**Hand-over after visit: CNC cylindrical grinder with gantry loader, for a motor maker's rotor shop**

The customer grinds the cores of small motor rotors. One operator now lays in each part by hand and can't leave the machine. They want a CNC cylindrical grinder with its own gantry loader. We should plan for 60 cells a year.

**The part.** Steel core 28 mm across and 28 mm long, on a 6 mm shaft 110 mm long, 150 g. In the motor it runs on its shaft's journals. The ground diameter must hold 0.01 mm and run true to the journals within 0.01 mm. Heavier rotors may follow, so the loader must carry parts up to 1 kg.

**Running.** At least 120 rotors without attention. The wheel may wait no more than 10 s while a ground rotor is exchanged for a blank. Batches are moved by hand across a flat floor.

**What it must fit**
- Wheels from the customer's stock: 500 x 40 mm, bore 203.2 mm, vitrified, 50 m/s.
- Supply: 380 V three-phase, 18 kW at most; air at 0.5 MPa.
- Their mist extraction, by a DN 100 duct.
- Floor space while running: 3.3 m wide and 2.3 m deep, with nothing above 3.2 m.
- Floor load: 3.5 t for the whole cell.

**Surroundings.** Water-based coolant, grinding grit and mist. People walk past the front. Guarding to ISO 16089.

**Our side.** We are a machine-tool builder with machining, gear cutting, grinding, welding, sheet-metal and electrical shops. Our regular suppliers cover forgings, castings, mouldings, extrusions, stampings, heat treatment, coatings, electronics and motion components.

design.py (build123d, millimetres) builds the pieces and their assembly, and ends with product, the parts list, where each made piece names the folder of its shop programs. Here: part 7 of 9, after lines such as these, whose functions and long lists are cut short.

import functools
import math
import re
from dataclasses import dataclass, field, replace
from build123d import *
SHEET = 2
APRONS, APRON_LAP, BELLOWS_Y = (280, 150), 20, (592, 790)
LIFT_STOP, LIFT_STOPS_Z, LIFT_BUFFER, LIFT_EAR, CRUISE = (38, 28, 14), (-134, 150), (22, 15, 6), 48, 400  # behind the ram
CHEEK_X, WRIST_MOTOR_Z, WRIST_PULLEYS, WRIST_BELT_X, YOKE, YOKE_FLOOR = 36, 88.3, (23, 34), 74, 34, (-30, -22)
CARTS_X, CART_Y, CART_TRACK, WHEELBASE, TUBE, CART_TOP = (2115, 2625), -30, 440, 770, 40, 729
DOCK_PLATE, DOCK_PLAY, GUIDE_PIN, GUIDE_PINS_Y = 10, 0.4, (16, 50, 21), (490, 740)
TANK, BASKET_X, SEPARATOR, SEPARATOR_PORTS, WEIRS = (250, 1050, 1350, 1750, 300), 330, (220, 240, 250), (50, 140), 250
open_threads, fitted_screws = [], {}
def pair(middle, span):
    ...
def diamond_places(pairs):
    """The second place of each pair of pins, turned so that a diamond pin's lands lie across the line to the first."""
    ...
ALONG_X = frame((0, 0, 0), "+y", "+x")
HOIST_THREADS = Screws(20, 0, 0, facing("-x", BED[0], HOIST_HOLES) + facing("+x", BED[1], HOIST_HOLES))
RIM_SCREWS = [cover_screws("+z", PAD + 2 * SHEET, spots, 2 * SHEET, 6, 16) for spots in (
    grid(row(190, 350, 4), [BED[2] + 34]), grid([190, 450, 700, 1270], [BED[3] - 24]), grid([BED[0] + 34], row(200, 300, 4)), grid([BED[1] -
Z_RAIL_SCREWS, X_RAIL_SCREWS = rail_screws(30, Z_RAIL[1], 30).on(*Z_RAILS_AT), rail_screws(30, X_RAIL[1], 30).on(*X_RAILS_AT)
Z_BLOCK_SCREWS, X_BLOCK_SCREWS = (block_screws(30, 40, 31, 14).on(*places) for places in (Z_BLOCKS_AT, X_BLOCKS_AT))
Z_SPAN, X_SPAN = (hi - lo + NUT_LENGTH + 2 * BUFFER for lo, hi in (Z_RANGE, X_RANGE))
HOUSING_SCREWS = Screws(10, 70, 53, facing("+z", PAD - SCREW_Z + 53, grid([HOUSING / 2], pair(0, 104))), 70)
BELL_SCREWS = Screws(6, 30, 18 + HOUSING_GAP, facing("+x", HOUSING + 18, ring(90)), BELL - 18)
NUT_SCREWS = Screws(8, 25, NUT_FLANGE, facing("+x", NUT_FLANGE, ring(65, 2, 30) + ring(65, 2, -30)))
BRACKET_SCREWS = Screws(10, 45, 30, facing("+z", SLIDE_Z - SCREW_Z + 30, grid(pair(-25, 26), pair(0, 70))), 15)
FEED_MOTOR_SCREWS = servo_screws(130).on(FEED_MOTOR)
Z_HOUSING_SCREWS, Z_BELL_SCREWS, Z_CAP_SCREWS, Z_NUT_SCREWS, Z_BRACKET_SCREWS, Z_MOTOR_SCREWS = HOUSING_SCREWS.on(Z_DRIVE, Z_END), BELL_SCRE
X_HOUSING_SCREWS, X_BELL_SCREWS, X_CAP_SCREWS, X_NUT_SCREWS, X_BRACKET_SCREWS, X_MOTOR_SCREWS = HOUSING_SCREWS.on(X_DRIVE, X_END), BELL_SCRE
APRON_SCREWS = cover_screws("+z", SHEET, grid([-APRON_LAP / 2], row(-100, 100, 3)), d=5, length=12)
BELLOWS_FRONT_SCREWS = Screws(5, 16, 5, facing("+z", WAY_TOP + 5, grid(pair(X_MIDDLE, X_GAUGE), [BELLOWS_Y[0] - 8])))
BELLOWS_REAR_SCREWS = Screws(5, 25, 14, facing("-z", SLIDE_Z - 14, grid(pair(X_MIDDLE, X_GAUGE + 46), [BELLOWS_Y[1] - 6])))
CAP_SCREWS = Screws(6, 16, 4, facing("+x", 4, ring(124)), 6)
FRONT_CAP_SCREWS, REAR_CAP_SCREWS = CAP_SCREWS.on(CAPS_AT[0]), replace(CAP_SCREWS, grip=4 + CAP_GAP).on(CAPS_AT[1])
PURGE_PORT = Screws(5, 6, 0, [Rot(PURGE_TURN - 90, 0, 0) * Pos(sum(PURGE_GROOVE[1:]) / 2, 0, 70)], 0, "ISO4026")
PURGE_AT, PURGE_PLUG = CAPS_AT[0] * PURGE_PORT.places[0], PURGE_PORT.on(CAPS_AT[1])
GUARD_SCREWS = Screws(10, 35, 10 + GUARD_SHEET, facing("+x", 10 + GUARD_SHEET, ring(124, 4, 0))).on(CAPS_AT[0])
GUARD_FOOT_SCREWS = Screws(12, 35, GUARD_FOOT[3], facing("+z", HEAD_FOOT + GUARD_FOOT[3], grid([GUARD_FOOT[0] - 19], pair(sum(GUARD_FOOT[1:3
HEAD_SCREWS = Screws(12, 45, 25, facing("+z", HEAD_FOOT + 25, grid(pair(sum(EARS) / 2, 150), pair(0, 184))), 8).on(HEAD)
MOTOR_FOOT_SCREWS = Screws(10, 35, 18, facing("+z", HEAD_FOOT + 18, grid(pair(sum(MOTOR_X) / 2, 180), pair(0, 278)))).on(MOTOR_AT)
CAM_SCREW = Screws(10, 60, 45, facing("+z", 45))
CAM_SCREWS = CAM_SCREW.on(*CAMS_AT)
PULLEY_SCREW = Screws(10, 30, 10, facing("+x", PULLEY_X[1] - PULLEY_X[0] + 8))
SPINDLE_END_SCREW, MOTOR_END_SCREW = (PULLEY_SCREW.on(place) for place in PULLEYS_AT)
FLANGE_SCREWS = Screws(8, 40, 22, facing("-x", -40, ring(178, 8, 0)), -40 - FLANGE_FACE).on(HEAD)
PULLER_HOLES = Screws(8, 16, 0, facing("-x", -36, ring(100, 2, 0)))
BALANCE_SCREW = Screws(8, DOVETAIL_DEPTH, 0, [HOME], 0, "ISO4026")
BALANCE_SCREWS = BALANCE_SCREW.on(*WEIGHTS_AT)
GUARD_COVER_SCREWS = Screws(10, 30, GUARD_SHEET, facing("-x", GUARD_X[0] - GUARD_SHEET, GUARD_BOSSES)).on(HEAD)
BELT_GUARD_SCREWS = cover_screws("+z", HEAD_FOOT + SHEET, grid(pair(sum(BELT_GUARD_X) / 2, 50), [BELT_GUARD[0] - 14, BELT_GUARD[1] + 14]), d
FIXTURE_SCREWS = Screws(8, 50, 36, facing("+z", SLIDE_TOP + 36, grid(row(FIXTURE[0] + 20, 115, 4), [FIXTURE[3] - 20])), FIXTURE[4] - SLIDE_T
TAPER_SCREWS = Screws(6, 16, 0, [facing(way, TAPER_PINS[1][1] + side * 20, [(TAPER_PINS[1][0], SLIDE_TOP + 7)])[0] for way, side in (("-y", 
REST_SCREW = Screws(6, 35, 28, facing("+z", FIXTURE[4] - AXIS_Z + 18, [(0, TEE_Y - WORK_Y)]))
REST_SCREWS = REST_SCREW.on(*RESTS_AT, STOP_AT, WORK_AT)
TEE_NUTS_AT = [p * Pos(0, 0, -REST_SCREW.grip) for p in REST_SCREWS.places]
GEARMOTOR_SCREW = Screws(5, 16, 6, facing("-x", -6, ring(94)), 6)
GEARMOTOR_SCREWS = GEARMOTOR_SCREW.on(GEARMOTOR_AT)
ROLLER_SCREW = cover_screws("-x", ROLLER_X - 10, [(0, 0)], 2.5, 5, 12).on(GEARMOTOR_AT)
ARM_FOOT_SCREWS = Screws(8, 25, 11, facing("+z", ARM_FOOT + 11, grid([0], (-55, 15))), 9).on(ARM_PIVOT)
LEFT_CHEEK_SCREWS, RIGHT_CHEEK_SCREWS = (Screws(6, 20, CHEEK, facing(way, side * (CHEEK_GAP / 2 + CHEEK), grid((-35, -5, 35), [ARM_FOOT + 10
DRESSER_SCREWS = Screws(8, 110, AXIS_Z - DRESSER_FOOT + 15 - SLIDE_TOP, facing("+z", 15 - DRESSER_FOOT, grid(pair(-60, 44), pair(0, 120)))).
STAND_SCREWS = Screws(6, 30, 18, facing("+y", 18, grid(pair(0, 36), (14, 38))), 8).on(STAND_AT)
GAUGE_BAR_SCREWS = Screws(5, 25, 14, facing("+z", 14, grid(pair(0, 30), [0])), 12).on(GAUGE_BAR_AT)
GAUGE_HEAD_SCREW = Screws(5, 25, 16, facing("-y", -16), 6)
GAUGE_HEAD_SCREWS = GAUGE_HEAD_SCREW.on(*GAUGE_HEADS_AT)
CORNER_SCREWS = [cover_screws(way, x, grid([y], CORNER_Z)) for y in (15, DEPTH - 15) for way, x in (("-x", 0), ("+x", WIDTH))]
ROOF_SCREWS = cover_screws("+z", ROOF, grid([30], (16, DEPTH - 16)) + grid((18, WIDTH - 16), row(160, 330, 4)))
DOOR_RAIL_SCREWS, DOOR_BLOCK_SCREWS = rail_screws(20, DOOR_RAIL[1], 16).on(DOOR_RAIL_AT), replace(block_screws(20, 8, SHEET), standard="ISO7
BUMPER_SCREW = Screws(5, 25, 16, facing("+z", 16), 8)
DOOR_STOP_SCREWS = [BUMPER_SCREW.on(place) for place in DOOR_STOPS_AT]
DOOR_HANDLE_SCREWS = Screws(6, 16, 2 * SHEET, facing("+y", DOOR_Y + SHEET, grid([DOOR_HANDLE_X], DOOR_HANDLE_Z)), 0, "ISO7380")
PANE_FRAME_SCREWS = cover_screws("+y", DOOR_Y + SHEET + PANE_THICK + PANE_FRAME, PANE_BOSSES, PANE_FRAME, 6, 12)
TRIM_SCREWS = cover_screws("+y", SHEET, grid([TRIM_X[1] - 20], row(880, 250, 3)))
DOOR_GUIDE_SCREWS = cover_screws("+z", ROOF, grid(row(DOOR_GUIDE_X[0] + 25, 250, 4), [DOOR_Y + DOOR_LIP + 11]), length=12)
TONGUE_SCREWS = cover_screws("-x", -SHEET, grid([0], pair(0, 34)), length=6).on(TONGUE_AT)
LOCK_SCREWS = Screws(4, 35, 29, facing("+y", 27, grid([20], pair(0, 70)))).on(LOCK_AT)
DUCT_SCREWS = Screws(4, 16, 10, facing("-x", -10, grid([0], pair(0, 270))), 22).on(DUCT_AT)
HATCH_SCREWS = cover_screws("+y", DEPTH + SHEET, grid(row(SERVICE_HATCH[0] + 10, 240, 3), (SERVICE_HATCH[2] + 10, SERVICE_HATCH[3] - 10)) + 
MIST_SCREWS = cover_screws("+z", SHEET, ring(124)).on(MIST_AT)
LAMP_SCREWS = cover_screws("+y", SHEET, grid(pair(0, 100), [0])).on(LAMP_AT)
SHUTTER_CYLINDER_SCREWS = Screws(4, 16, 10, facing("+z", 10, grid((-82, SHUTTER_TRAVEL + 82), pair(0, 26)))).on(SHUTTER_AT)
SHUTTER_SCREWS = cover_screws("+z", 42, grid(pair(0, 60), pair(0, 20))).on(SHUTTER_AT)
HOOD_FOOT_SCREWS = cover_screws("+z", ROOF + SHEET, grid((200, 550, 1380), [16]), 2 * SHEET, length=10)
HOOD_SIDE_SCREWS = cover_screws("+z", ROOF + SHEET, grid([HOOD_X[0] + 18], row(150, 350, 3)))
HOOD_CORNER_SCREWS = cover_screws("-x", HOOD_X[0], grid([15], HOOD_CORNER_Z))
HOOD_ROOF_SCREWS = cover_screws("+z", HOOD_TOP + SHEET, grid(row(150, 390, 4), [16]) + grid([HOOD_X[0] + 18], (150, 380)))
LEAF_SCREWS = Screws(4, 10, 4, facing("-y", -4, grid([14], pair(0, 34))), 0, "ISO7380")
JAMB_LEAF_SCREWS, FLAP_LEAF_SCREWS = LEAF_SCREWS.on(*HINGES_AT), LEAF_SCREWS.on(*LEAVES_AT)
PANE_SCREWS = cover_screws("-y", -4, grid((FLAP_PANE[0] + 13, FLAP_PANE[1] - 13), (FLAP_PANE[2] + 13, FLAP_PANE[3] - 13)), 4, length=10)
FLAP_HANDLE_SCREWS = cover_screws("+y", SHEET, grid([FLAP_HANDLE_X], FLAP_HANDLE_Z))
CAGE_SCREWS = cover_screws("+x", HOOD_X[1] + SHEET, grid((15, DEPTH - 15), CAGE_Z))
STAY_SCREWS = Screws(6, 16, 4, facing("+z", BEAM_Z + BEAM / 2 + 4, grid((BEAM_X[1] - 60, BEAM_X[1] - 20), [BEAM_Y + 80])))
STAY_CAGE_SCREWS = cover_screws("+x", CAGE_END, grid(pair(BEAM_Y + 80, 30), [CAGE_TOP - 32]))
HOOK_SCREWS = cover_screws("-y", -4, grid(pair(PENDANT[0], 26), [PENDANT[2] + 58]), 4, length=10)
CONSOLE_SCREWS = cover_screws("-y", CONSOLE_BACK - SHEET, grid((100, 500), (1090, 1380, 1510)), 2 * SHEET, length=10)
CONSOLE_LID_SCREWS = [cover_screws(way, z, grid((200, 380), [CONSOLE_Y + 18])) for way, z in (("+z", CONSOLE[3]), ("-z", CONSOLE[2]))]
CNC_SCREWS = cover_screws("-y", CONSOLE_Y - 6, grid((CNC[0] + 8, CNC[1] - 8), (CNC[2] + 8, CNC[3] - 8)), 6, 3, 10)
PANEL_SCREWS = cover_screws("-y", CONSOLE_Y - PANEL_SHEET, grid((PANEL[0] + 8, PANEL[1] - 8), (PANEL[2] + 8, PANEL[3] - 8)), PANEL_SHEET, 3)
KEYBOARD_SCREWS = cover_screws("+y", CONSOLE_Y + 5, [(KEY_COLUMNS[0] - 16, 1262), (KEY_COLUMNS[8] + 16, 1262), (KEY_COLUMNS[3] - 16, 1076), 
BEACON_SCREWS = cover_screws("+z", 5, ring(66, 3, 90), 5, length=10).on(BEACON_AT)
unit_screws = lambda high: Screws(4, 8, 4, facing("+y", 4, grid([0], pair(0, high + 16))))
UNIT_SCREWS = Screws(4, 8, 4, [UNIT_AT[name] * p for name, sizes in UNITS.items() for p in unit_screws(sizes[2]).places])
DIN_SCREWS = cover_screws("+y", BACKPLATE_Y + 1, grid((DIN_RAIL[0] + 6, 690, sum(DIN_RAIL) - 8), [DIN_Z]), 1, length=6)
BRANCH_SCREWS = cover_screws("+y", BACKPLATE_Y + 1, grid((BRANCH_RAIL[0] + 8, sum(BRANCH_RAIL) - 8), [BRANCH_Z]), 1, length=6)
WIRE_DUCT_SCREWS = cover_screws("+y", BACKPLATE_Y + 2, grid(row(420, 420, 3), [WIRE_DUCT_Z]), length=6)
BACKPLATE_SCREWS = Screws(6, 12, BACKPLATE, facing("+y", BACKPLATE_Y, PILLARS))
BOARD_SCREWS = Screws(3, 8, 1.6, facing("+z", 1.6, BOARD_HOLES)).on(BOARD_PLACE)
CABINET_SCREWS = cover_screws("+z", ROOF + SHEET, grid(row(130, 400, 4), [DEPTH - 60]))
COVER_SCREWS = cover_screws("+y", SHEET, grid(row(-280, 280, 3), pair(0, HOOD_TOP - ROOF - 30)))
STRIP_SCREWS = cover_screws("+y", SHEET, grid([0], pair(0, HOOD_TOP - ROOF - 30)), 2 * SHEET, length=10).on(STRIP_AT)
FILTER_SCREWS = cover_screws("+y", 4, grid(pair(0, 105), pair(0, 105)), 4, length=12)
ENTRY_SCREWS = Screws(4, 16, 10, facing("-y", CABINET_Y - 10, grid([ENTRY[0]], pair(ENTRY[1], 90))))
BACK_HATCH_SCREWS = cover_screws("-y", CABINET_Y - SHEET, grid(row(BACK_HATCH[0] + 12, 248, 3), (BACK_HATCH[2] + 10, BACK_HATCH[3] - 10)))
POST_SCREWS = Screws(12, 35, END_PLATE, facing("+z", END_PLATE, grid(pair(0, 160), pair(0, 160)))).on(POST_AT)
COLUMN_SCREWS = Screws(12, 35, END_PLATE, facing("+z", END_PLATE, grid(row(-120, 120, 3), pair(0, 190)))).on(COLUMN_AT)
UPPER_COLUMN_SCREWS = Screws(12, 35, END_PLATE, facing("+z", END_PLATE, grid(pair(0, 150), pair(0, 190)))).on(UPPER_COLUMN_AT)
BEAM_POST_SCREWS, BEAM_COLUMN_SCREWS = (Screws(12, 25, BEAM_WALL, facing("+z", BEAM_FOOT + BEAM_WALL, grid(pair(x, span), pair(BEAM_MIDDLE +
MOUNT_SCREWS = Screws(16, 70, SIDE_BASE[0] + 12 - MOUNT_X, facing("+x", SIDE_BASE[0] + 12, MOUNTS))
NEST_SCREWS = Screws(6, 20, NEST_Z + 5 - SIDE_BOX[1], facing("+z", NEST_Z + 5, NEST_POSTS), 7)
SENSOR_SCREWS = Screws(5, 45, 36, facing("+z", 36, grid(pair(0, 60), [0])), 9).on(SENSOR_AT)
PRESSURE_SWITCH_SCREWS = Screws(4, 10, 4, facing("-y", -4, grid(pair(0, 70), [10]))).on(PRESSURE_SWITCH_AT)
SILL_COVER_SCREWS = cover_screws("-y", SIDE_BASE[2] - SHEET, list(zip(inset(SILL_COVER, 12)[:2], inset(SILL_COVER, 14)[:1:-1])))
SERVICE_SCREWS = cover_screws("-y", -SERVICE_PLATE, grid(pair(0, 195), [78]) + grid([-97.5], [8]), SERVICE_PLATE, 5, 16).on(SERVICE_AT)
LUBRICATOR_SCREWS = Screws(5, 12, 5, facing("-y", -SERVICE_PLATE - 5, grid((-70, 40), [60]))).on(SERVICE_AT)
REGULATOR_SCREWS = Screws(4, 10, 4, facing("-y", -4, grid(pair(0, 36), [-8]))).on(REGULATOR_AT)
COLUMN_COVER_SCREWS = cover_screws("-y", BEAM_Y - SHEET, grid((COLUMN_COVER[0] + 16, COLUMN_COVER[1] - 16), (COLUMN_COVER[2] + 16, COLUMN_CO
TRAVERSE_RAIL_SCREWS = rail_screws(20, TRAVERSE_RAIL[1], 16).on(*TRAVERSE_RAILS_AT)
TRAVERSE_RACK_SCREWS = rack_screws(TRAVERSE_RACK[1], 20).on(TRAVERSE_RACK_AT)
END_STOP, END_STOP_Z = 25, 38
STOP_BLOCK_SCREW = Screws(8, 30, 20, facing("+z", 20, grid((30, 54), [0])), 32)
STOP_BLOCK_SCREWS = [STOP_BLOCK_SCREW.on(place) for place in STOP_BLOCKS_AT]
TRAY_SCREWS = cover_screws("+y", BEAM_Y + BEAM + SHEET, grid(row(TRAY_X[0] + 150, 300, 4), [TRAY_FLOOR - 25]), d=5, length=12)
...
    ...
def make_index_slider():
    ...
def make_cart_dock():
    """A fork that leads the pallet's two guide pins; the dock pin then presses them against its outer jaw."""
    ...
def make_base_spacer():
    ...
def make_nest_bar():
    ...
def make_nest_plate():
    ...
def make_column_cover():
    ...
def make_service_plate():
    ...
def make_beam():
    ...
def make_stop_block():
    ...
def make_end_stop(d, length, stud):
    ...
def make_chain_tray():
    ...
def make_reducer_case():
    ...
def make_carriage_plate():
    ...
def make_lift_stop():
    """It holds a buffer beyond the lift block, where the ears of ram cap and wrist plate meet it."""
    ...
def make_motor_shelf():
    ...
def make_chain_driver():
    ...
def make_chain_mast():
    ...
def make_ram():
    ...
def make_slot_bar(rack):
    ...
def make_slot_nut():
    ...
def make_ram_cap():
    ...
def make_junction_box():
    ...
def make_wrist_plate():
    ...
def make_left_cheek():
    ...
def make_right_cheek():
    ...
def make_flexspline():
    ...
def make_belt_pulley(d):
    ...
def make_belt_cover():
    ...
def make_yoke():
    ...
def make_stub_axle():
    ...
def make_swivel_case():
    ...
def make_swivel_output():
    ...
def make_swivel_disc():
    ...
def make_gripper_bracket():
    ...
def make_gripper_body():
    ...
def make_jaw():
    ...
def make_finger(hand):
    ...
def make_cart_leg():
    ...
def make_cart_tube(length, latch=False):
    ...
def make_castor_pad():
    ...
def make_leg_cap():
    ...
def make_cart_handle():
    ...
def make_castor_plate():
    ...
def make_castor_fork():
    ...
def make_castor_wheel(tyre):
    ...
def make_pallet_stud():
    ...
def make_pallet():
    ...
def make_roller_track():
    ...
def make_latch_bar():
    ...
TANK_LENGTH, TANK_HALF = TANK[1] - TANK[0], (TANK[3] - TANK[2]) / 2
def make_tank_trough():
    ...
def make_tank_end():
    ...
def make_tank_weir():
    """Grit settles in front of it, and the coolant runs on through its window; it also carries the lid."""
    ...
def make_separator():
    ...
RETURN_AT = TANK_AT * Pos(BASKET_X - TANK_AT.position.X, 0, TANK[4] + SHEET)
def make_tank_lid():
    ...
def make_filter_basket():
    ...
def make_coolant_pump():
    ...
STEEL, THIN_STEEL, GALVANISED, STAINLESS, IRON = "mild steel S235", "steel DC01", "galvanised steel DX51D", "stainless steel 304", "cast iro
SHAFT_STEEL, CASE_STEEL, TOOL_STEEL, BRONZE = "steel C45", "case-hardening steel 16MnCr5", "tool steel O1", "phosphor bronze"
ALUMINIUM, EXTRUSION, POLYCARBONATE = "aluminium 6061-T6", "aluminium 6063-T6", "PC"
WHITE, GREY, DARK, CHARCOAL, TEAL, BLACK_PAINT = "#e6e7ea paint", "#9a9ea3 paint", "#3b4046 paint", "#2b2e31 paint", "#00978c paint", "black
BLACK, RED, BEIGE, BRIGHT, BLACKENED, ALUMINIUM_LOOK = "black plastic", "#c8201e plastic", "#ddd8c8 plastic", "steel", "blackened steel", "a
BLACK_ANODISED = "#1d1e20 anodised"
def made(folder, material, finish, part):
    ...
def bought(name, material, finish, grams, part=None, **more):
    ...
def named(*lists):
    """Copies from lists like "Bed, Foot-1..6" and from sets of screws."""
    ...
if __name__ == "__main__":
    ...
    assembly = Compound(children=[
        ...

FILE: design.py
        WRIST * Pos(WRIST_BELT_X, 0, 0) * make_belt_pulley(WRIST_PULLEYS[1]),  # Gear pulley-1
        WRIST * Pos(WRIST_BELT_X, 0, WRIST_MOTOR_Z) * Rot(-90, 0, 0) * make_belt(*WRIST_PULLEYS, WRIST_MOTOR_Z, 9, 2),  # Wrist belt-1
        WRIST * make_belt_cover(),  # Belt cover-1
        WRIST * make_yoke(),  # Yoke-1
        WRIST * make_stub_axle(),  # Stub axle-1
        WRIST * Pos(-CHEEK_X - 8, 0, 0) * ALONG_X * make_bearing_ring(12, 28, 8, 17.1, True),  # Wrist bearing-1
        WRIST * Pos(-CHEEK_X - 8, 0, 0) * ALONG_X * make_bearing_ring(12, 28, 8, 17.1, False),  # Wrist bearing inner-1
        WRIST * make_swivel_case(),  # Swivel actuator-1
        WRIST * make_swivel_output(),  # Swivel output-1
        WRIST * make_swivel_disc(),  # Swivel disc-1
        WRIST * make_gripper_bracket(),  # Gripper bracket-1
        *[place * make_gripper_body() for place in GRIPPERS_AT],  # Gripper
        *[place * make_jaw() for place in JAWS_AT],  # Jaw
        *[place * make_finger(1) for place, hand in zip(FINGERS_AT, FINGER_HANDS) if hand > 0],  # Finger
        *[place * make_finger(-1) for place, hand in zip(FINGERS_AT, FINGER_HANDS) if hand < 0],  # Mirrored finger
        *[place * Pos(0, 0, -5) * make_dowel(3, 10) for place in SMALL_PINS_AT],  # Small pin
        *[place * Pos(0, 0, -5) * make_diamond_pin(3, 10) for place in diamond_places(SMALL_PAIRS_AT + [HUB_PIN_AT, DISC_PIN_AT])],  # Small diamond pin
        HUB_PIN_AT * Pos(0, 0, -6) * make_dowel(4, 20),  # Hub pin-1
        *WRIST_LEFT_SCREWS.copies(),  # Cap screw M5x16
        *WRIST_RIGHT_SCREWS.copies(),  # Cap screw M5x16
        *WRIST_MOTOR_SCREWS.copies(),  # Cap screw M4x16
        *WAVE_SCREWS.copies(),  # Cap screw M3x25
        *BRAKE_SCREWS.copies(),  # Cap screw M3x12
        *WRIST_COVER_SCREWS[0].copies(),  # Button screw M3x8
        *WRIST_COVER_SCREWS[1].copies(),  # Button screw M3x8
        *YOKE_SCREWS.copies(),  # Cap screw M3x12
        *SWIVEL_SCREWS.copies(),  # Cap screw M4x10
        *BRACKET_HUB_SCREWS.copies(),  # Cap screw M4x35
        *GRIPPER_SCREWS[0].copies(),  # Cap screw M4x50
        *GRIPPER_SCREWS[1].copies(),  # Cap screw M4x50
        *FINGER_SCREWS[0].copies(),  # Cap screw M4x16
        *FINGER_SCREWS[1].copies(),  # Cap screw M4x16
        *FINGER_SCREWS[2].copies(),  # Cap screw M4x16
        *FINGER_SCREWS[3].copies(),  # Cap screw M4x16
        *[place * make_cart_leg() for place in on_carts(LEGS_AT)],  # Cart leg
        *[place * make_cart_tube(CART_TRACK) for place in on_carts(CROSS_TUBES_AT)],  # Cross tube
        *[place * make_cart_tube(WHEELBASE) for place in on_carts(SIDE_TUBES_AT)[:7]],  # Side tube
        on_carts(SIDE_TUBES_AT)[7] * make_cart_tube(WHEELBASE, True),  # Latch tube-1
        *[place * make_castor_pad() for place in on_carts(LEGS_AT)],  # Castor pad
        *[place * make_leg_cap() for place in on_carts(LEGS_AT)],  # Leg cap
        *[place * make_cart_handle() for place in CARTS_AT],  # Cart handle
        *[place * make_castor_plate() for place in on_carts(LEGS_AT)],  # Castor plate
        *[place * make_castor_fork() for place in sum(FORKS_AT, [])],  # Castor fork
        *[place * make_castor_wheel(False) for place in sum(FORKS_AT, [])],  # Castor wheel
        *[place * make_castor_wheel(True) for place in sum(FORKS_AT, [])],  # Castor tyre
        *[place * make_pallet_stud() for place in on_carts(LEGS_AT)],  # Pallet stud
        *[place * make_pallet() for place in CARTS_AT],  # Pallet
        *[place * Pos(0, 0, GUIDE_PIN[2] - GUIDE_PIN[1]) * make_dowel(*GUIDE_PIN[:2]) for place in on_carts(GUIDE_PINS)],  # Guide pin
        CARTS_AT[1] * make_roller_track(),  # Roller track-1
        LATCH_BAR_AT * make_latch_bar(),  # Latch bar-1
        *CASTOR_SCREWS[0].copies(),  # Cap screw M6x12
        *PALLET_SCREWS[0].copies(),  # Cap screw M6x20
        *CASTOR_SCREWS[1].copies(),  # Cap screw M6x12
        *PALLET_SCREWS[1].copies(),  # Cap screw M6x20
        *TRACK_SCREWS.copies(),  # Cap screw M5x16
        *LATCH_BAR_SCREWS.copies(),  # Cap screw M5x12
        TANK_AT * make_tank_trough(),  # Tank trough-1
        *[TANK_AT * Pos(x, 0, 0) * make_tank_end() for x in pair(0, TANK_LENGTH - SHEET)],  # Tank end
        TANK_AT * make_tank_lid(),  # Tank lid-1
        *[TANK_AT * Pos(x, 0, 0) * make_tank_weir() for x in pair(0, WEIRS)],  # Tank weir
        SEPARATOR_AT * make_separator(),  # Magnetic separator-1
        RETURN_AT * make_filter_basket(),  # Filter basket-1
        PUMP_AT * make_coolant_pump(),  # Coolant pump-1
        *[place * make_nut(5) for place in ROOF_VALVE_SCREWS.nuts() + PUMP_SCREWS.nuts()],  # Nut M5
        *TANK_LID_SCREWS.copies(),  # Button screw M4x8
        *PUMP_SCREWS.copies(),  # Cap screw M5x20
        *SEPARATOR_SCREWS.copies(),  # Cap screw M4x8
        *EARTH_SCREWS[4].copies(),  # Button screw M4x6
    ])

    product = {
        "name": "HM-15Z rotor grinder with gantry loader",
        "yearly": 60,
        "pieces": {
            # Bed and plinth
            "Bed": made("bed", IRON, GREY, make_bed()),
            "Levelling foot": bought("levelling foot M20 with lock nut, 100 mm pad", "steel", BLACK, 1300, make_foot()),
            "Bed plug": bought("push-in plug for a 9 mm hole", "rubber NBR", BLACK, 1),
            "Drain spigot": bought("drain elbow for a 50 mm hole and a 42 mm hose", "stainless steel", BRIGHT, 380),
            "Hoist plug": bought("push-in plug for a 60 mm hole", "rubber NBR", DARK, 20),
            "Plinth front": made("plinth_front", THIN_STEEL, DARK, make_plinth_front()),
            "Plinth rear": made("plinth_rear", THIN_STEEL, DARK, make_plinth_rear()),
            "Plinth left": made("plinth_left", THIN_STEEL, DARK, make_plinth_side("left")),
            "Plinth right": made("plinth_right", THIN_STEEL, DARK, make_plinth_side("right")),
            # Z and X drives
            "Z rail": bought("ball guide HGH30, 760 mm rail with two blocks", "steel", BRIGHT, 3400),
            "Z block": bought("ball guide HGH30, 760 mm rail with two blocks", "steel", BRIGHT, 880, make_guide_block(30)),
            "Z ball screw": bought("ground ball screw 32 x 10, 300 mm stroke", "steel", BRIGHT, 3100, make_ball_screw(Z_SPAN)),
            "Z ball nut": bought("ground ball screw 32 x 10, 300 mm stroke", "steel", BRIGHT, 950),
            "Z motor": bought("AC servo motor 400 V 0.85 kW with absolute encoder, IP67", "aluminium", BLACK, 3600),
            "Z motor rotor": bought("AC servo motor 400 V 0.85 kW with absolute encoder, IP67", "steel", BRIGHT, 1900),
            "X rail": bought("ball guide HGH30, 560 mm rail with two blocks", "steel", BRIGHT, 2500),
            "X block": bought("ball guide HGH30, 560 mm rail with two blocks", "steel", BRIGHT, 880, make_guide_block(30)),
            "X ball screw": bought("ground ball screw 32 x 10, 170 mm stroke", "steel", BRIGHT, 2300, make_ball_screw(X_SPAN)),
            "X ball nut": bought("ground ball screw 32 x 10, 170 mm stroke", "steel", BRIGHT, 950),
            "X motor": bought("AC servo motor 400 V 1.3 kW with absolute encoder, IP67", "aluminium", BLACK, 5200),
            "X motor rotor": bought("AC servo motor 400 V 1.3 kW with absolute encoder, IP67", "steel", BRIGHT, 1900),
            "Bearing housing": made("bearing_housing", IRON, GREY, make_bearing_housing()),
            "Housing dowel": {"bought": "ISO2338 8x24"},
            "Housing diamond pin": bought("diamond dowel pin, hardened and ground, shank 8 p6, head 7.96, 24 long", "steel", BRIGHT, 7.5),
            "Thrust bearing": bought("ball screw support bearing 25TAC62, sealed", "steel", BRIGHT, 180),
            "Thrust bearing inner": bought("ball screw support bearing 25TAC62, sealed", "steel", BRIGHT, 70),
            "Screw lock nut": bought("precision lock nut M25 x 1.5", "steel", BLACKENED, 80, make_lock_nut(25, 1.5, 38, 16)),
            "Buffer": bought("polyurethane stop ring 34 x 50 x 10", "rubber", BLACK, 13),
            "Coupling": bought("plug-in jaw coupling 56 mm without backlash, with clamp hubs, bores 20 and 22", "aluminium", ALUMINIUM_LOOK, 330),
            "Motor bell": made("motor_bell", ALUMINIUM, ALUMINIUM_LOOK, make_motor_bell()),
            "End cap": made("end_cap", SHAFT_STEEL, BLACKENED, make_end_cap()),
            "Nut bracket": made("nut_bracket", IRON, GREY, make_nut_bracket()),
            "Table": made("table", IRON, BRIGHT, make_table()),
            "Left apron": made("left_apron", STAINLESS, BRIGHT, make_apron(APRONS[0])),
            "Right apron": made("right_apron", STAINLESS, BRIGHT, make_apron(APRONS[1])),
            "Wheel slide": made("wheel_slide", IRON, WHITE, make_wheel_slide()),
            "Bellows": bought("folded way cover 330 mm wide with end frames", "rubber", BLACK, 900, flexible=True),
            # Wheelhead
            "Spindle housing": made("spindle_housing", IRON, WHITE, make_spindle_housing()),
            "Spindle": made("spindle", CASE_STEEL, BRIGHT, make_spindle()),
            "Spindle bearing": bought("angular contact bearing 7013C P4, sealed", "steel", BRIGHT, 280),
            "Spindle bearing inner": bought("angular contact bearing 7013C P4, sealed", "steel", BRIGHT, 160),
            "Bearing spacer": made("bearing_spacer", SHAFT_STEEL, BRIGHT, make_bearing_spacer(*SPACER)),
            "Outer spacer": made("outer_spacer", SHAFT_STEEL, BRIGHT, make_bearing_spacer(*OUTER_SPACER)),
            "Spindle lock nut": bought("precision lock nut M60 x 2", "steel", BLACKENED, 330, make_lock_nut(60, 2, 78, 22, 4)),

            "Spindle cap": made("spindle_cap", SHAFT_STEEL, BLACKENED, make_spindle_cap()),
            "V-ring": bought("V-ring seal VA-80", "rubber NBR", BLACK, 9),
            "Wheel hub": made("wheel_hub", SHAFT_STEEL, BLACKENED, make_wheel_hub()),
            "Nose nut": bought("precision lock nut M30 x 1.5 left hand, 58 mm across", "steel", BLACKENED, 260, make_lock_nut(30, 1.5, 58, 18, 0, True)),
            "Grinding wheel": bought("vitrified grinding wheel 500 x 40 x 203.2, 50 m/s", "ceramic", "#d9d2c4 paint", 14500),
            "Wheel flange": made("wheel_flange", SHAFT_STEEL, BLACKENED, make_wheel_flange()),
            "Blotter": bought("blotter 264 x 204 x 0.5 for a grinding wheel", "card", "#c9b48a paint", 9),
            "Balance weight": made("balance_weight", SHAFT_STEEL, BLACKENED, make_balance_weight()),
            "Spindle motor": bought("induction servo motor 380 V 15 kW with encoder, foot mounted", "steel", DARK, 72000),
            "Spindle motor rotor": bought("induction servo motor 380 V 15 kW with encoder, foot mounted", "steel", BRIGHT, 26000, make_spindle_rotor()),
            "Tension cam": made("tension_cam", STEEL, BLACKENED, make_tension_cam()),
            "Pulley key": bought("parallel key DIN 6885 A 14 x 9 x 45", "steel", BRIGHT, 42),
            "Pulley": made("pulley", SHAFT_STEEL, BLACKENED, make_pulley()),
            "End washer": made("end_washer", SHAFT_STEEL, BLACKENED, make_end_washer()),
            "Spindle belt": bought("endless flat belt 50 x 3, 990 long", "rubber", BLACK, 180),
            "Guard back": made("guard_back", STEEL, WHITE, make_guard_back()),
            "Guard band": made("guard_band", STEEL, WHITE, make_guard_band()),
            "Guard boss": made("guard_boss", STEEL, WHITE, make_guard_boss()),
            "Guard foot": made("guard_foot", STEEL, WHITE, make_guard_foot()),
            "Guard cover": made("guard_cover", STEEL, WHITE, make_guard_cover()),
            "Coolant nozzle": bought("bulkhead fitting M22 x 1 with hose tail, for a segmented coolant hose", "brass", "brass", 80, make_nozzle()),
            "Belt guard": made("belt_guard", THIN_STEEL, WHITE, make_belt_guard()),
            "Belt guard side": made("belt_guard_side", THIN_STEEL, WHITE, make_belt_guard_side(False)),
            "Belt guard back": made("belt_guard_back", THIN_STEEL, WHITE, make_belt_guard_side(True)),
            "Speed sensor": bought("two-channel inductive speed sensor M18, 24 V, IP67", "stainless steel", BRIGHT, 70, make_speed_sensor()),
            "Sensor nut": bought("thin nut M18 x 1", "brass", BRIGHT, 8, make_thin_nut(18, 1, 24, 4)),
            # Fixture, work drive, dresser and gauge
            "Fixture base": made("fixture_base", SHAFT_STEEL, BRIGHT, make_fixture_base()),
            "T-nut": bought("T-slot nut DIN 508 M6 x 12", "steel", BLACKENED, 20, make_tee_nut()),
            "V rest": made("v_rest", SHAFT_STEEL, BRIGHT, make_v_rest()),
            "V pad": bought("ground V insert 14 x 12 x 8, 90 degrees, faced with carbide", "steel", "#55585c paint", 10),
            "Work stop": made("work_stop", TOOL_STEEL, BRIGHT, make_work_stop()),
            "Rotor": bought("motor rotor 28 x 28 on a 6 x 110 shaft", "steel", BRIGHT, 150),
            "Master shaft": bought("setting master 6 x 200", "steel", BRIGHT, 44),
            "Arm foot": made("arm_foot", ALUMINIUM, ALUMINIUM_LOOK, make_arm_foot()),
            "Arm cheek": made("arm_cheek", ALUMINIUM, ALUMINIUM_LOOK, make_arm_cheek()),
            "Pivot bush": made("pivot_bush", BRONZE, "bronze", make_pivot_bush()),
            "Drive arm": made("drive_arm", ALUMINIUM, ALUMINIUM_LOOK, make_drive_arm()),
            "Pivot pin": {"bought": "ISO2338 12x60"},
            "Clevis pin": {"bought": "ISO2338 8x24"},
            "Arm cylinder": bought("air cylinder 32 x 40 with rod clevis and reed switches", "aluminium", ALUMINIUM_LOOK, 300),
            "Arm cylinder rod": bought("air cylinder 32 x 40 with rod clevis and reed switches", "steel", BRIGHT, 160),
            "Gearmotor": bought("brushless gear motor 230 V 90 W, 1:90, IP65", "aluminium", ALUMINIUM_LOOK, 1700, make_gearmotor()),
            "Gearmotor shaft": bought("brushless gear motor 230 V 90 W, 1:90, IP65", "steel", BRIGHT, 200, make_gearmotor_shaft()),
            "Drive roller": bought("polyurethane drive roller 90 x 16, keyed bore 15", "rubber", "#d8c9a0 plastic", 190),
            "Roller washer": bought("wide washer 5.3 x 20 x 2", "stainless steel", BRIGHT, 5),
            "Dresser riser": made("dresser_riser", IRON, WHITE, make_dresser_riser()),
            "Dresser motor": bought("dressing motor spindle 380 V 2.2 kW, 9000 r/min", "steel", BRIGHT, 9500),
            "Dresser shaft": bought("dressing motor spindle 380 V 2.2 kW, 9000 r/min", "steel", BRIGHT, 3500, make_dresser_shaft()),
            "Diamond roller": bought("diamond dressing roller 130 x 16 x 40", "steel", BRIGHT, 1200),
            "Dresser nut": bought("precision lock nut M30 x 1.5, 58 mm across", "steel", BLACKENED, 260, make_lock_nut(30, 1.5, 58, 18)),
            "Gauge stand": made("gauge_stand", ALUMINIUM, ALUMINIUM_LOOK, make_gauge_stand()),
            "Gauge probe": bought("air cylinder 16 x 15 with measuring probe 24 V, IP67", "stainless steel", BRIGHT, 330),
            "Probe plunger": bought("air cylinder 16 x 15 with measuring probe 24 V, IP67", "stainless steel", BRIGHT, 25),
            "Gauge bar": made("gauge_bar", ALUMINIUM, ALUMINIUM_LOOK, make_gauge_bar()),
            "Gauge head": bought("inductive gauge head 24 V, IP67", "stainless steel", BRIGHT, 280),
            # Chamber and its door
            "Chamber front": made("chamber_front", THIN_STEEL, WHITE, make_chamber_front()),
            "Chamber rear": made("chamber_rear", THIN_STEEL, WHITE, make_chamber_rear()),
            "Service hatch": made("service_hatch", THIN_STEEL, WHITE, make_service_hatch()),
            "Mist spigot": bought("flanged duct spigot DN 100", "steel", "zinc steel", 290),
            "Corner seal": bought("self-adhesive sealing strip 69 x 30 x 1.5", "rubber NBR", BLACK, 4),
            "Chamber left": made("chamber_left", THIN_STEEL, WHITE, make_chamber_side("left")),
            "Chamber right": made("chamber_right", THIN_STEEL, WHITE, make_chamber_side("right")),
            "Chamber roof": made("chamber_roof", THIN_STEEL, WHITE, make_chamber_roof()),
            "Door track": made("door_track", STEEL, WHITE, make_door_track()),
            "Door rail": bought("ball guide HGH20, 1060 mm rail with two blocks", "steel", BRIGHT, 2340),
            "Door block": bought("ball guide HGH20, 1060 mm rail with two blocks", "steel", BRIGHT, 300, make_guide_block(20)),
            "Door stop": bought("rubber bumper 20 x 24 x 24 with steel sleeve", "rubber", BLACK, 18),
            "Sliding door": made("sliding_door", THIN_STEEL, WHITE, make_sliding_door()),
            "Door stile": made("door_stile", THIN_STEEL, WHITE, make_door_stile()),
            "Door pane": bought("machine safety pane 532 x 373 x 12, glass laminated to 8 mm polycarbonate", "glass", "clear", 3700),
            "Pane boss": made("pane_boss", STEEL, WHITE, make_pane_boss()),
            "Pane frame": made("pane_frame", STEEL, WHITE, make_pane_frame()),
            "Handle post": bought("tubular machine handle, 310 mm centres", "aluminium", BLACK, 90, make_handle_post()),
            "Handle bar": bought("tubular machine handle, 310 mm centres", "stainless steel", "#55585c paint", 310),
            "Door trim": made("door_trim", ALUMINIUM, TEAL, make_door_trim()),
            "Door lock": bought("guard locking safety switch 24 V", "PA6", BLACK, 280),
            "Lock tongue": bought("actuator tongue for the guard lock", "stainless steel", BRIGHT, 25, make_lock_tongue()),
            "Door guide": made("door_guide", "PA6", BLACK, make_door_guide()),
            "Side duct": bought("rubber bump strip 330 x 32 x 24", "rubber", BLACK, 290),
            "Work lamp": bought("LED machine lamp 24 V 12 W, IP67", "aluminium", "white plastic", 600, make_work_lamp()),
            "Shutter cylinder": bought("rodless air cylinder 20 x 400 with guide and reed switches", "aluminium", ALUMINIUM_LOOK, 1350),
            "Shutter slider": bought("rodless air cylinder 20 x 400 with guide and reed switches", "aluminium", ALUMINIUM_LOOK, 220, make_shutter_slider()),
            "Shutter": made("shutter", STAINLESS, BRIGHT, make_shutter()),
            # Hood and cage
            "Hood front": made("hood_front", THIN_STEEL, WHITE, make_hood_front()),
            "Hood side": made("hood_side", THIN_STEEL, WHITE, make_hood_side()),
            "Hood roof": made("hood_roof", THIN_STEEL, WHITE, make_hood_roof()),
            "Upper door": made("upper_door", THIN_STEEL, WHITE, make_upper_door()),
            "Upper pane": made("upper_pane", POLYCARBONATE, "clear", make_upper_pane()),
            "Loop handle": bought("bow handle, 100 mm centres", "stainless steel", "chrome", 75, make_loop_handle()),
            "Hinge": bought("die-cast hinge 50 x 46 with 120 degree stop", "zinc", BLACK, 45),
            "Hinge leaf": bought("die-cast hinge 50 x 46 with 120 degree stop", "zinc", BLACK, 35),
            "Door catch": bought("magnetic catch 40 N with safety switch 24 V", "PA6", BLACK, 40),
            "Clinch nut M3": {"bought": "CLINCH M3"},
            "Clinch nut M4": {"bought": "CLINCH M4"},
            "Clinch stud": {"bought": "STUD M4x12", "finish": WHITE},
            "Nut M4": {"bought": "ISO4032 M4"},
            "Cage front": made("cage_front", THIN_STEEL, WHITE, make_cage_end(True)),
            "Cage rear": made("cage_rear", THIN_STEEL, WHITE, make_cage_end(False)),
            "Cage side": made("cage_side", THIN_STEEL, WHITE, make_cage_side()),
            "Cage stay": made("cage_stay", STEEL, WHITE, make_cage_stay()),
            # Console and pendant
            "Console plate": made("console_plate", THIN_STEEL, WHITE, make_console_plate()),
            "Console box": made("console_box", THIN_STEEL, WHITE, make_console_box()),
            "Console lid": made("console_lid", THIN_STEEL, DARK, make_console_lid()),
            "Console trim": made("console_trim", THIN_STEEL, DARK, make_console_trim()),
            "CNC": bought("CNC control 24 V 40 W with 10.4 inch screen and keys", "ABS", CHARCOAL, 3300),
            "CNC screen": bought("CNC control 24 V 40 W with 10.4 inch screen and keys", "glass", "#141a1e plastic", 160),
            "CNC keys": bought("CNC control 24 V 40 W with 10.4 inch screen and keys", "ABS", "#8fb3b3 plastic", 150),
            "Operator panel": made("operator_panel", THIN_STEEL, CHARCOAL, make_operator_panel()),
            "Keyboard": bought("machine keyboard 24 V with 41 keys", "ABS", "#c9cccf plastic", 330),
            "Mode switch": bought("coded rotary switch 24 V, 22 mm, large knob", "PA6", BLACK, 60, make_button("knob", 56, 26)),
            "Override switch": bought("coded rotary switch 24 V, 22 mm", "PA6", BLACK, 45, make_button("knob", 40, 22)),
            "Ready lamp": bought("LED pilot lamp 24 V 0.5 W, 22 mm, yellow", "PC", "#f2dc3c plastic", 18, make_button("round", 24, 9)),
            "Reset button": bought("square push button 24 V, 22 mm, amber", "PC", "#8a4a16 plastic", 30, make_button("square", 38, 8)),
            "Power button": bought("twin push button 24 V, 22 mm", "PA6", BLACK, 35, make_button("square", 42, 10)),
            "Start button": bought("push button 24 V, 22 mm, green", "PC", "#3fae7c plastic", 30, make_button("round", 29, 12)),
            "Hold button": bought("push button 24 V, 22 mm, red", "PC", "#d8707a plastic", 30, make_button("round", 29, 12)),
            "Emergency stop": bought("emergency stop button 24 V, 22 mm, two break contacts, with collar", "PA6", RED, 60, make_button("mushroom", 40, 34)),
            "Stop collar": bought("emergency stop button 24 V, 22 mm, two break contacts, with collar", "PA6", "#f0b400 plastic", 3),
            "Vent plug": bought("pressure vent plug, 22 mm", "PA6", BLACK, 30, make_button("round", 62, 9)),
            "Isolator": bought("main isolator switch 400 V 63 A, 22 mm mount", "PA6", RED, 220, make_button("knob", 64, 34)),
            "Supply gland": bought("cable gland M32 x 1.5 for a 20 mm cable", "PA6", BLACK, 35, make_cable_gland()),
            "Gland nut": bought("lock nut M32 x 1.5", "PA6", BLACK, 6, make_thin_nut(32, 1.5, 41, 7)),
            "Ring nut": bought("fixing nut M22 x 1", "PA6", BLACK, 3, make_ring_nut()),
            "Beacon foot": bought("LED beacon 24 V 2 W on a folding foot, green", "ABS", BLACK, 140),
            "Beacon lamp": bought("LED beacon 24 V 2 W on a folding foot, green", "PC", "#35c24a plastic", 130),
            "Pendant hook": made("pendant_hook", STEEL, BLACK_PAINT, make_pendant_hook()),
            "Pendant": bought("teach pendant 24 V 8 W with screen, handwheel and emergency stop", "ABS", BLACK, 1100),
            "Pendant screen": bought("teach pendant 24 V 8 W with screen, handwheel and emergency stop", "glass", "#dfeeee plastic", 40),
            "Pendant keys": bought("teach pendant 24 V 8 W with screen, handwheel and emergency stop", "ABS", "#c4c6c8 plastic", 70),
            "Pendant stop": bought("teach pendant 24 V 8 W with screen, handwheel and emergency stop", "ABS", RED, 12),
            # Cabinet
            "Cabinet shell": made("cabinet_shell", THIN_STEEL, WHITE, make_cabinet_shell()),
            "Cabinet left end": made("cabinet_left_end", THIN_STEEL, WHITE, make_cabinet_end("left")),
            "Cabinet right end": made("cabinet_right_end", THIN_STEEL, WHITE, make_cabinet_end("right")),
            "Backplate pillar": made("backplate_pillar", STEEL, WHITE, make_pillar()),
            "Backplate": made("backplate", GALVANISED, "zinc steel", make_backplate()),
            "Spindle inverter": bought("spindle inverter 380 V 15 kW 32 A with brake chopper and safe torque off", "PC-ABS V0", CHARCOAL, 8500),
            "Dresser inverter": bought("inverter 380 V 2.2 kW 5.5 A with safe torque off", "PC-ABS V0", CHARCOAL, 1900),
            "Z servo drive": bought("servo drive 380 V 1 kW, 8.5 A peak", "PC-ABS V0", CHARCOAL, 2400),
            "X servo drive": bought("servo drive 380 V 1.5 kW, 14 A peak", "PC-ABS V0", CHARCOAL, 2500),
            "Traverse servo drive": bought("servo drive 230 V 750 W, 17 A peak", "PC-ABS V0", CHARCOAL, 1600),
            "Lift servo drive": bought("servo drive 230 V 750 W, 17 A peak", "PC-ABS V0", CHARCOAL, 1600),
            "Wrist servo drive": bought("servo drive 230 V 100 W, 3.2 A peak", "PC-ABS V0", CHARCOAL, 800),
            "Gearmotor driver": bought("brushless motor driver 230 V 120 W", "PC-ABS V0", CHARCOAL, 600),
            "Loader controller": bought("motion controller 24 V 15 W with 32 inputs and 16 outputs", "PC-ABS V0", CHARCOAL, 1100),
            "Braking resistor": bought("aluminium-clad braking resistor 40 ohm 400 W with thermal switch", "aluminium", ALUMINIUM_LOOK, 800),
            "DIN rail": bought("top-hat rail 35 x 7.5, 665 long", "steel", "zinc steel", 210),
            "Branch rail": bought("top-hat rail 35 x 7.5, 170 long", "steel", "zinc steel", 55),
            "Breaker": bought("circuit breaker 400 V 50 A, three poles", "PA6 V0", "light grey plastic", 380),
            "Spindle breaker": bought("circuit breaker 400 V 40 A, three poles", "PA6 V0", "light grey plastic", 380),
            "Feed breaker": bought("circuit breaker 400 V 13 A, three poles", "PA6 V0", "light grey plastic", 380),
            "Branch breakers": bought("circuit breakers 230 V, 16 A, 6 A and 4 A", "PA6 V0", "light grey plastic", 370),
            "Contactor": bought("contactor 400 V 50 A, 24 V coil", "PA6 V0", "light grey plastic", 600),
            "Safety relay": bought("two-channel safety relay 24 V with instant and delayed contacts", "PA6 V0", "light grey plastic", 190),
            "Speed monitor": bought("safe speed and standstill monitor 24 V, PL d", "PA6 V0", "light grey plastic", 300),
            "Power supply": bought("power supply 24 V 20 A", "PA6 V0", "light grey plastic", 1200),
            "Signal terminals": bought("terminal strip, 28 ways 2.5 mm2", "PA6 V0", "light grey plastic", 240),
            "Power terminals": bought("terminal strip, 16 ways 6 mm2 with earth", "PA6 V0", "light grey plastic", 300),
            "Wire duct": bought("slotted wiring duct 40 x 60, 880 long", "PVC", "grey plastic", 330),
            "Earth lug": bought("toothed ring lug M4, 6 mm2", "copper", "zinc steel", 3),
            "Board standoff": {"bought": "STANDOFF M3x14"},
            "Interface board": made("interface_board", "FR4", "green plastic", make_interface_board()),
            "Cabinet cover": made("cabinet_cover", THIN_STEEL, WHITE, make_cabinet_cover()),
            "Cabinet fan": bought("fan 24 V 12 W, 120 x 38", "PBT-GF30", BLACK, 290, make_fan()),
            "Air filter": bought("louvred filter for a 120 mm fan, IP54", "ABS", "light grey plastic", 90),
            "Cover strip": made("cover_strip", THIN_STEEL, WHITE, make_cover_strip()),
            "Back hatch": made("back_hatch", THIN_STEEL, WHITE, make_back_hatch()),
            "Tube grommet": bought("open grommet for a 11 mm hole in a 2 mm wall", "rubber NBR", BLACK, 1),
            "Hose grommet": bought("open grommet for a 24 mm hole in a 2 mm wall", "rubber NBR", BLACK, 2),
            "Drain grommet": bought("open grommet for a 60 mm hole in a 2 mm wall", "rubber NBR", BLACK, 4),
            "Dresser cable seal": bought("sealing grommet IP65 for a 60 mm hole, 2 cables", "rubber NBR", BLACK, 24),
            "Work drive cable seal": bought("sealing grommet IP65 for a 60 mm hole, 3 cables", "rubber NBR", BLACK, 24),
            "Feed cable seal": bought("sealing grommet IP65 for a 60 mm hole, 4 cables", "rubber NBR", BLACK, 22),
            "Spindle cable seal": bought("sealing grommet IP65 for a 60 mm hole, 5 cables", "rubber NBR", BLACK, 21),
            "Console cable seal": bought("sealing grommet IP65 for a 60 mm hole in a 2 mm wall, 4 cables", "rubber NBR", BLACK, 17),
            "Console grommet": bought("open grommet for a 50 mm hole in a 6 mm wall", "rubber NBR", BLACK, 4),
            "Column grommet": bought("open grommet for a 24 mm hole in a 6 mm wall", "rubber NBR", BLACK, 2),
            "Cable entry": bought("split cable entry frame with sealing inserts and strain relief, IP54", "PA6", BLACK, 70),
            # Loader frame
            "Post": made("post", STEEL, WHITE, make_post()),
            "Post foot": made("post_foot", STEEL, WHITE, make_post_foot()),
            "Post cap": made("post_cap", STEEL, WHITE, make_post_cap()),
            "Base back": made("base_back", STEEL, DARK, make_base_back()),
            "Base deck": made("base_deck", STEEL, DARK, make_base_deck()),
            "Base front": made("base_front", STEEL, DARK, make_base_end(True)),
            "Base rear": made("base_rear", STEEL, DARK, make_base_end(False)),
            "Air inlet": bought("quick coupling plug M12 with a push-in socket for 8 mm hose", "brass", "brass", 30, make_air_inlet()),
            "Base wall": made("base_wall", STEEL, DARK, make_base_wall()),
            "Base lip": made("base_lip", STEEL, DARK, make_base_lip()),
            "Base sill": made("base_sill", STEEL, DARK, make_base_sill()),
            "Sill cover": made("sill_cover", THIN_STEEL, DARK, make_sill_cover()),
            "Index beam": made("index_beam", STEEL, DARK, make_index_beam()),
            "Index actuator": bought("ball screw linear actuator 605 mm, lead 5, with 24 V 60 W servo motor, encoder and driver", "aluminium", ALUMINIUM_LOOK, 2700),
            "Index slider": bought("ball screw linear actuator 605 mm, lead 5, with 24 V 60 W servo motor, encoder and driver", "aluminium", ALUMINIUM_LOOK, 450, make_index_slider()),
            "Cart dock": made("cart_dock", STEEL, DARK, make_cart_dock()),
            "Dock cylinder": bought("locating pin air cylinder 32 x 20 with reed switches", "aluminium", ALUMINIUM_LOOK, 330),
            "Dock pin": bought("locating pin air cylinder 32 x 20 with reed switches", "steel", BRIGHT, 190),
            "Base spacer": made("base_spacer", STEEL, DARK, make_base_spacer()),
            "Column": made("column", STEEL, DARK, make_column()),
            "Column foot": made("column_foot", STEEL, DARK, make_column_foot()),
            "Column head": made("column_head", STEEL, DARK, make_column_head()),
            "Upper column": made("upper_column", STEEL, WHITE, make_upper_column()),
            "Upper column foot": made("upper_column_foot", STEEL, WHITE, make_upper_foot()),
            "Upper column cap": made("upper_column_cap", STEEL, WHITE, make_upper_cap()),
            "Nest bar": made("nest_bar", ALUMINIUM, ALUMINIUM_LOOK, make_nest_bar()),
            "Nest plate": made("nest_plate", ALUMINIUM, ALUMINIUM_LOOK, make_nest_plate()),
            "Part sensor": bought("laser distance sensor 24 V 2 W", "aluminium", CHARCOAL, 280),
            "Column cover": made("column_cover", THIN_STEEL, DARK, make_column_cover()),
            "Air switch": bought("air shut-off selector valve, 22 mm", "PA6", BLACK, 70, make_button("knob", 36, 24)),
            "Service plate": made("service_plate", ALUMINIUM, ALUMINIUM_LOOK, make_service_plate()),
            "Lubricator": bought("central oil lubricator 24 V 30 W with tank and timer", "ABS", BLACK, 1500),
            "Lubricator tank": bought("central oil lubricator 24 V 30 W with tank and timer", "PC", "#c9c6bd plastic", 300),
            "Lubricator timer": bought("central oil lubricator 24 V 30 W with tank and timer", "ABS", "white plastic", 200),
            "Air regulator": bought("air filter regulator G1/4 with gauge", "aluminium", BLACK, 220),
            "Pressure switch": bought("electronic pressure switch 24 V, 0 to 1 MPa", "ABS", BLACK, 140),
            "Beam": made("beam", STEEL, WHITE, make_beam()),
            "Traverse rail": bought("ball guide HGH20, 1970 mm rail with two blocks", "steel", BRIGHT, 4300),
            "Traverse rack": bought("hardened rack set, module 1.5, 1820 long, 32-tooth pinion", "steel", BLACKENED, 3400),
            "Stop block": made("stop_block", SHAFT_STEEL, BLACKENED, make_stop_block()),
            "End stop": bought("polyurethane buffer 30 x 25 with M8 stud, 40 J", "rubber", BLACK, 30, make_end_stop(30, END_STOP, 8)),
            "Chain tray": made("chain_tray", THIN_STEEL, WHITE, make_chain_tray()),
            "Valve island": bought("valve island 24 V 10 W, five slices", "aluminium", "#a39a8c plastic", 620),
            "Traverse chain": bought("energy chain 45 x 60, R100, with end brackets", "PA6", BLACK, 1500),
            # Carriage
            "Carriage plate": made("carriage_plate", ALUMINIUM, ALUMINIUM_LOOK, make_carriage_plate()),
            "Traverse block": bought("ball guide HGH20, 1970 mm rail with two blocks", "steel", BRIGHT, 300, make_guide_block(20)),
            "Lift block": bought("ball guide HGH20, 1055 mm rail with two blocks", "steel", BRIGHT, 300, make_guide_block(20)),
            "Motor shelf": made("motor_shelf", ALUMINIUM, ALUMINIUM_LOOK, make_motor_shelf()),
            "Traverse reducer": bought("planetary reducer 80 mm, 5:1, with clamp hub", "aluminium", BLACK, 1200, make_reducer_case()),
            "Traverse reducer output": bought("planetary reducer 80 mm, 5:1, with clamp hub", "steel", BRIGHT, 750),
            "Traverse reducer input": bought("planetary reducer 80 mm, 5:1, with clamp hub", "steel", BRIGHT, 200),
            "Traverse pinion": bought("hardened rack set, module 1.5, 1820 long, 32-tooth pinion", "steel", BLACKENED, 310),
            "Traverse motor": bought("AC servo motor 230 V 750 W with absolute encoder", "aluminium", BLACK, 1600),
            "Traverse motor rotor": bought("AC servo motor 230 V 750 W with absolute encoder", "steel", BRIGHT, 700),
            "Lift reducer": bought("planetary reducer 80 mm, 7:1, with clamp hub", "aluminium", BLACK, 1200, make_reducer_case()),
            "Lift reducer output": bought("planetary reducer 80 mm, 7:1, with clamp hub", "steel", BRIGHT, 750),
            "Lift reducer input": bought("planetary reducer 80 mm, 7:1, with clamp hub", "steel", BRIGHT, 200),
            "Lift pinion": bought("hardened rack set, module 1.5, 855 long, 32-tooth pinion", "steel", BLACKENED, 310),
            "Lift motor": bought("AC servo motor 230 V 750 W with absolute encoder and 24 V brake", "aluminium", BLACK, 2300),
            "Lift motor rotor": bought("AC servo motor 230 V 750 W with absolute encoder and 24 V brake", "steel", BRIGHT, 700),
            "Chain driver": made("chain_driver", STEEL, WHITE, make_chain_driver()),
            "Chain mast": made("chain_mast", STEEL, WHITE, make_chain_mast()),
            "Home switch": bought("inductive limit switch 24 V on its bracket", "aluminium", ALUMINIUM_LOOK, 150),
            "Lift stop": made("lift_stop", ALUMINIUM, ALUMINIUM_LOOK, make_lift_stop()),
            "Lift buffer": bought("polyurethane buffer 22 x 15 with M6 stud, 12 J", "rubber", BLACK, 12, make_end_stop(*LIFT_BUFFER)),
            "Lift chain": bought("energy chain 30 x 58, R88, with end brackets", "PA6", BLACK, 900),
            # Ram
            "Ram": made("ram", EXTRUSION, ALUMINIUM_LOOK, make_ram()),
            "Lift rail": bought("ball guide HGH20, 1055 mm rail with two blocks", "steel", BRIGHT, 2330),
            "Lift rack": bought("hardened rack set, module 1.5, 855 long, 32-tooth pinion", "steel", BLACKENED, 1600),
            "Rail slot bar": made("rail_slot_bar", STEEL, "zinc steel", make_slot_bar(False)),
            "Rack slot bar": made("rack_slot_bar", STEEL, "zinc steel", make_slot_bar(True)),
            "Slot nut": bought("slot nut M5 for an 8 mm slot", "steel", "zinc steel", 5, make_slot_nut()),
            "Ram cap": made("ram_cap", STEEL, BLACKENED, make_ram_cap()),
            "Junction box": bought("junction box 138 x 78 x 70 with plug-in terminals and two 5/2 solenoid valves 24 V", "ABS", BEIGE, 260, make_junction_box()),
            "Tube bush": bought("push-in cable bush for a 13 mm hole", "rubber NBR", BLACK, 1),
            "Junction lid": bought("junction box 138 x 78 x 70 with plug-in terminals and two 5/2 solenoid valves 24 V", "ABS", BEIGE, 60),
            # Wrist and grippers
            "Wrist plate": made("wrist_plate", ALUMINIUM, ALUMINIUM_LOOK, make_wrist_plate()),
            "Left cheek": made("left_cheek", ALUMINIUM, ALUMINIUM_LOOK, make_left_cheek()),
            "Right cheek": made("right_cheek", ALUMINIUM, ALUMINIUM_LOOK, make_right_cheek()),
            "Wrist motor": bought("flat AC servo motor 230 V 100 W with long shaft and absolute encoder", "aluminium", BLACK, 500),
            "Wrist motor rotor": bought("flat AC servo motor 230 V 100 W with long shaft and absolute encoder", "steel", BRIGHT, 200),
            "Wrist brake": bought("spring-applied holding brake 24 V 5 W, 0.32 N m, with clamp hub", "steel", BLACKENED, 130),
            "Brake disc": bought("spring-applied holding brake 24 V 5 W, 0.32 N m, with clamp hub", "steel", BRIGHT, 30),
            "Wave gear case": bought("strain wave reducer size 14, 80:1, with output bearing and input shaft", "steel", BLACKENED, 170),
            "Flexspline": bought("strain wave reducer size 14, 80:1, with output bearing and input shaft", "steel", BRIGHT, 90, make_flexspline()),
            "Wave generator": bought("strain wave reducer size 14, 80:1, with output bearing and input shaft", "steel", BRIGHT, 45),
            "Motor pulley": bought("timing pulley 3M, 24 teeth, clamp bore 8", "aluminium", ALUMINIUM_LOOK, 13),
            "Gear pulley": bought("timing pulley 3M, 36 teeth, clamp bore 8", "aluminium", ALUMINIUM_LOOK, 29),
            "Wrist belt": bought("timing belt 267-3M-9", "rubber", BLACK, 6),
            "Belt cover": made("belt_cover", "PA12", "#a9abad paint", make_belt_cover()),
            "Yoke": made("yoke", ALUMINIUM, ALUMINIUM_LOOK, make_yoke()),
            "Stub axle": made("stub_axle", SHAFT_STEEL, BRIGHT, make_stub_axle()),
            "Wrist bearing": bought("ball bearing 6001-2RS", "steel", BRIGHT, 16),
            "Wrist bearing inner": bought("ball bearing 6001-2RS", "steel", BRIGHT, 6),
            "Swivel actuator": bought("rotary servo actuator 24 V 30 W, size 8, 100:1, with brake, encoder and driver", "aluminium", BLACK, 260, make_swivel_case()),
            "Swivel output": bought("rotary servo actuator 24 V 30 W, size 8, 100:1, with brake, encoder and driver", "steel", BRIGHT, 140, make_swivel_output()),
            "Swivel disc": made("swivel_disc", ALUMINIUM, BLACK_ANODISED, make_swivel_disc()),
            "Gripper bracket": made("gripper_bracket", ALUMINIUM, ALUMINIUM_LOOK, make_gripper_bracket()),
            "Gripper": bought("two-jaw parallel gripper, air cylinder of 20 mm bore, 12 mm stroke, with reed switches", "aluminium", GREY, 230),
            "Jaw": bought("two-jaw parallel gripper, air cylinder of 20 mm bore, 12 mm stroke, with reed switches", "steel", BLACKENED, 55, make_jaw()),
            "Finger": made("finger", ALUMINIUM, BLACK_ANODISED, make_finger(1)),
            "Mirrored finger": made("mirrored_finger", ALUMINIUM, BLACK_ANODISED, make_finger(-1)),
            "Small pin": {"bought": "ISO2338 3x10"},
            "Small diamond pin": bought("diamond dowel pin, hardened and ground, shank 3 s6, head 2.96, 10 long", "steel", BRIGHT, 0.4),
            "Hub pin": {"bought": "ISO2338 4x20"},
            # Carts
            "Cart leg": made("cart_leg", STEEL, WHITE, make_cart_leg()),
            "Cross tube": made("cross_tube", STEEL, WHITE, make_cart_tube(CART_TRACK)),
            "Side tube": made("side_tube", STEEL, WHITE, make_cart_tube(WHEELBASE)),
            "Latch tube": made("latch_tube", STEEL, WHITE, make_cart_tube(WHEELBASE, True)),
            "Castor pad": made("castor_pad", STEEL, WHITE, make_castor_pad()),
            "Leg cap": made("leg_cap", STEEL, WHITE, make_leg_cap()),
            "Cart handle": made("cart_handle", STEEL, WHITE, make_cart_handle()),
            "Castor plate": bought("swivel castor 75 mm with brake", "steel", "zinc steel", 190, make_castor_plate()),
            "Castor fork": bought("swivel castor 75 mm with brake", "steel", "zinc steel", 250),
            "Castor wheel": bought("swivel castor 75 mm with brake", "PP", "grey plastic", 70),
            "Castor tyre": bought("swivel castor 75 mm with brake", "TPU", "#8c1f2b plastic", 65),
            "Pallet stud": bought("levelling stud M10 with a 28 mm head, tapped M6", "steel", BLACKENED, 95, make_pallet_stud()),
            "Pallet": made("pallet", ALUMINIUM, ALUMINIUM_LOOK, make_pallet()),
            "Guide pin": {"bought": "ISO2338 16x50"},
            "Roller track": bought("guide roller strip, 670 long", "steel", "#77797b paint", 1500),
            "Latch bar": made("latch_bar", STEEL, DARK, make_latch_bar()),
            # Coolant tank
            "Tank trough": made("tank_trough", THIN_STEEL, DARK, make_tank_trough()),
            "Tank end": made("tank_end", THIN_STEEL, DARK, make_tank_end()),
            "Tank lid": made("tank_lid", THIN_STEEL, DARK, make_tank_lid()),
            "Tank weir": made("tank_weir", THIN_STEEL, DARK, make_tank_weir()),
            "Magnetic separator": bought("magnetic drum separator 50 l/min with 230 V 25 W gear motor", "stainless steel", BRIGHT, 14000),
            "Filter basket": bought("basket 120 x 200 with a 50 micron filter bag", "stainless steel", BRIGHT, 400),
            "Coolant pump": bought("immersion coolant pump 230 V 250 W with thermal cut-out", "cast iron", DARK, 9500),
            "Nut M5": {"bought": "ISO4032 M5"},

            **{kind: {"bought": standard} for kind, (standard, _) in fitted_screws.items()},
        },
        "bodies": {
            "frame": named("Bed"),
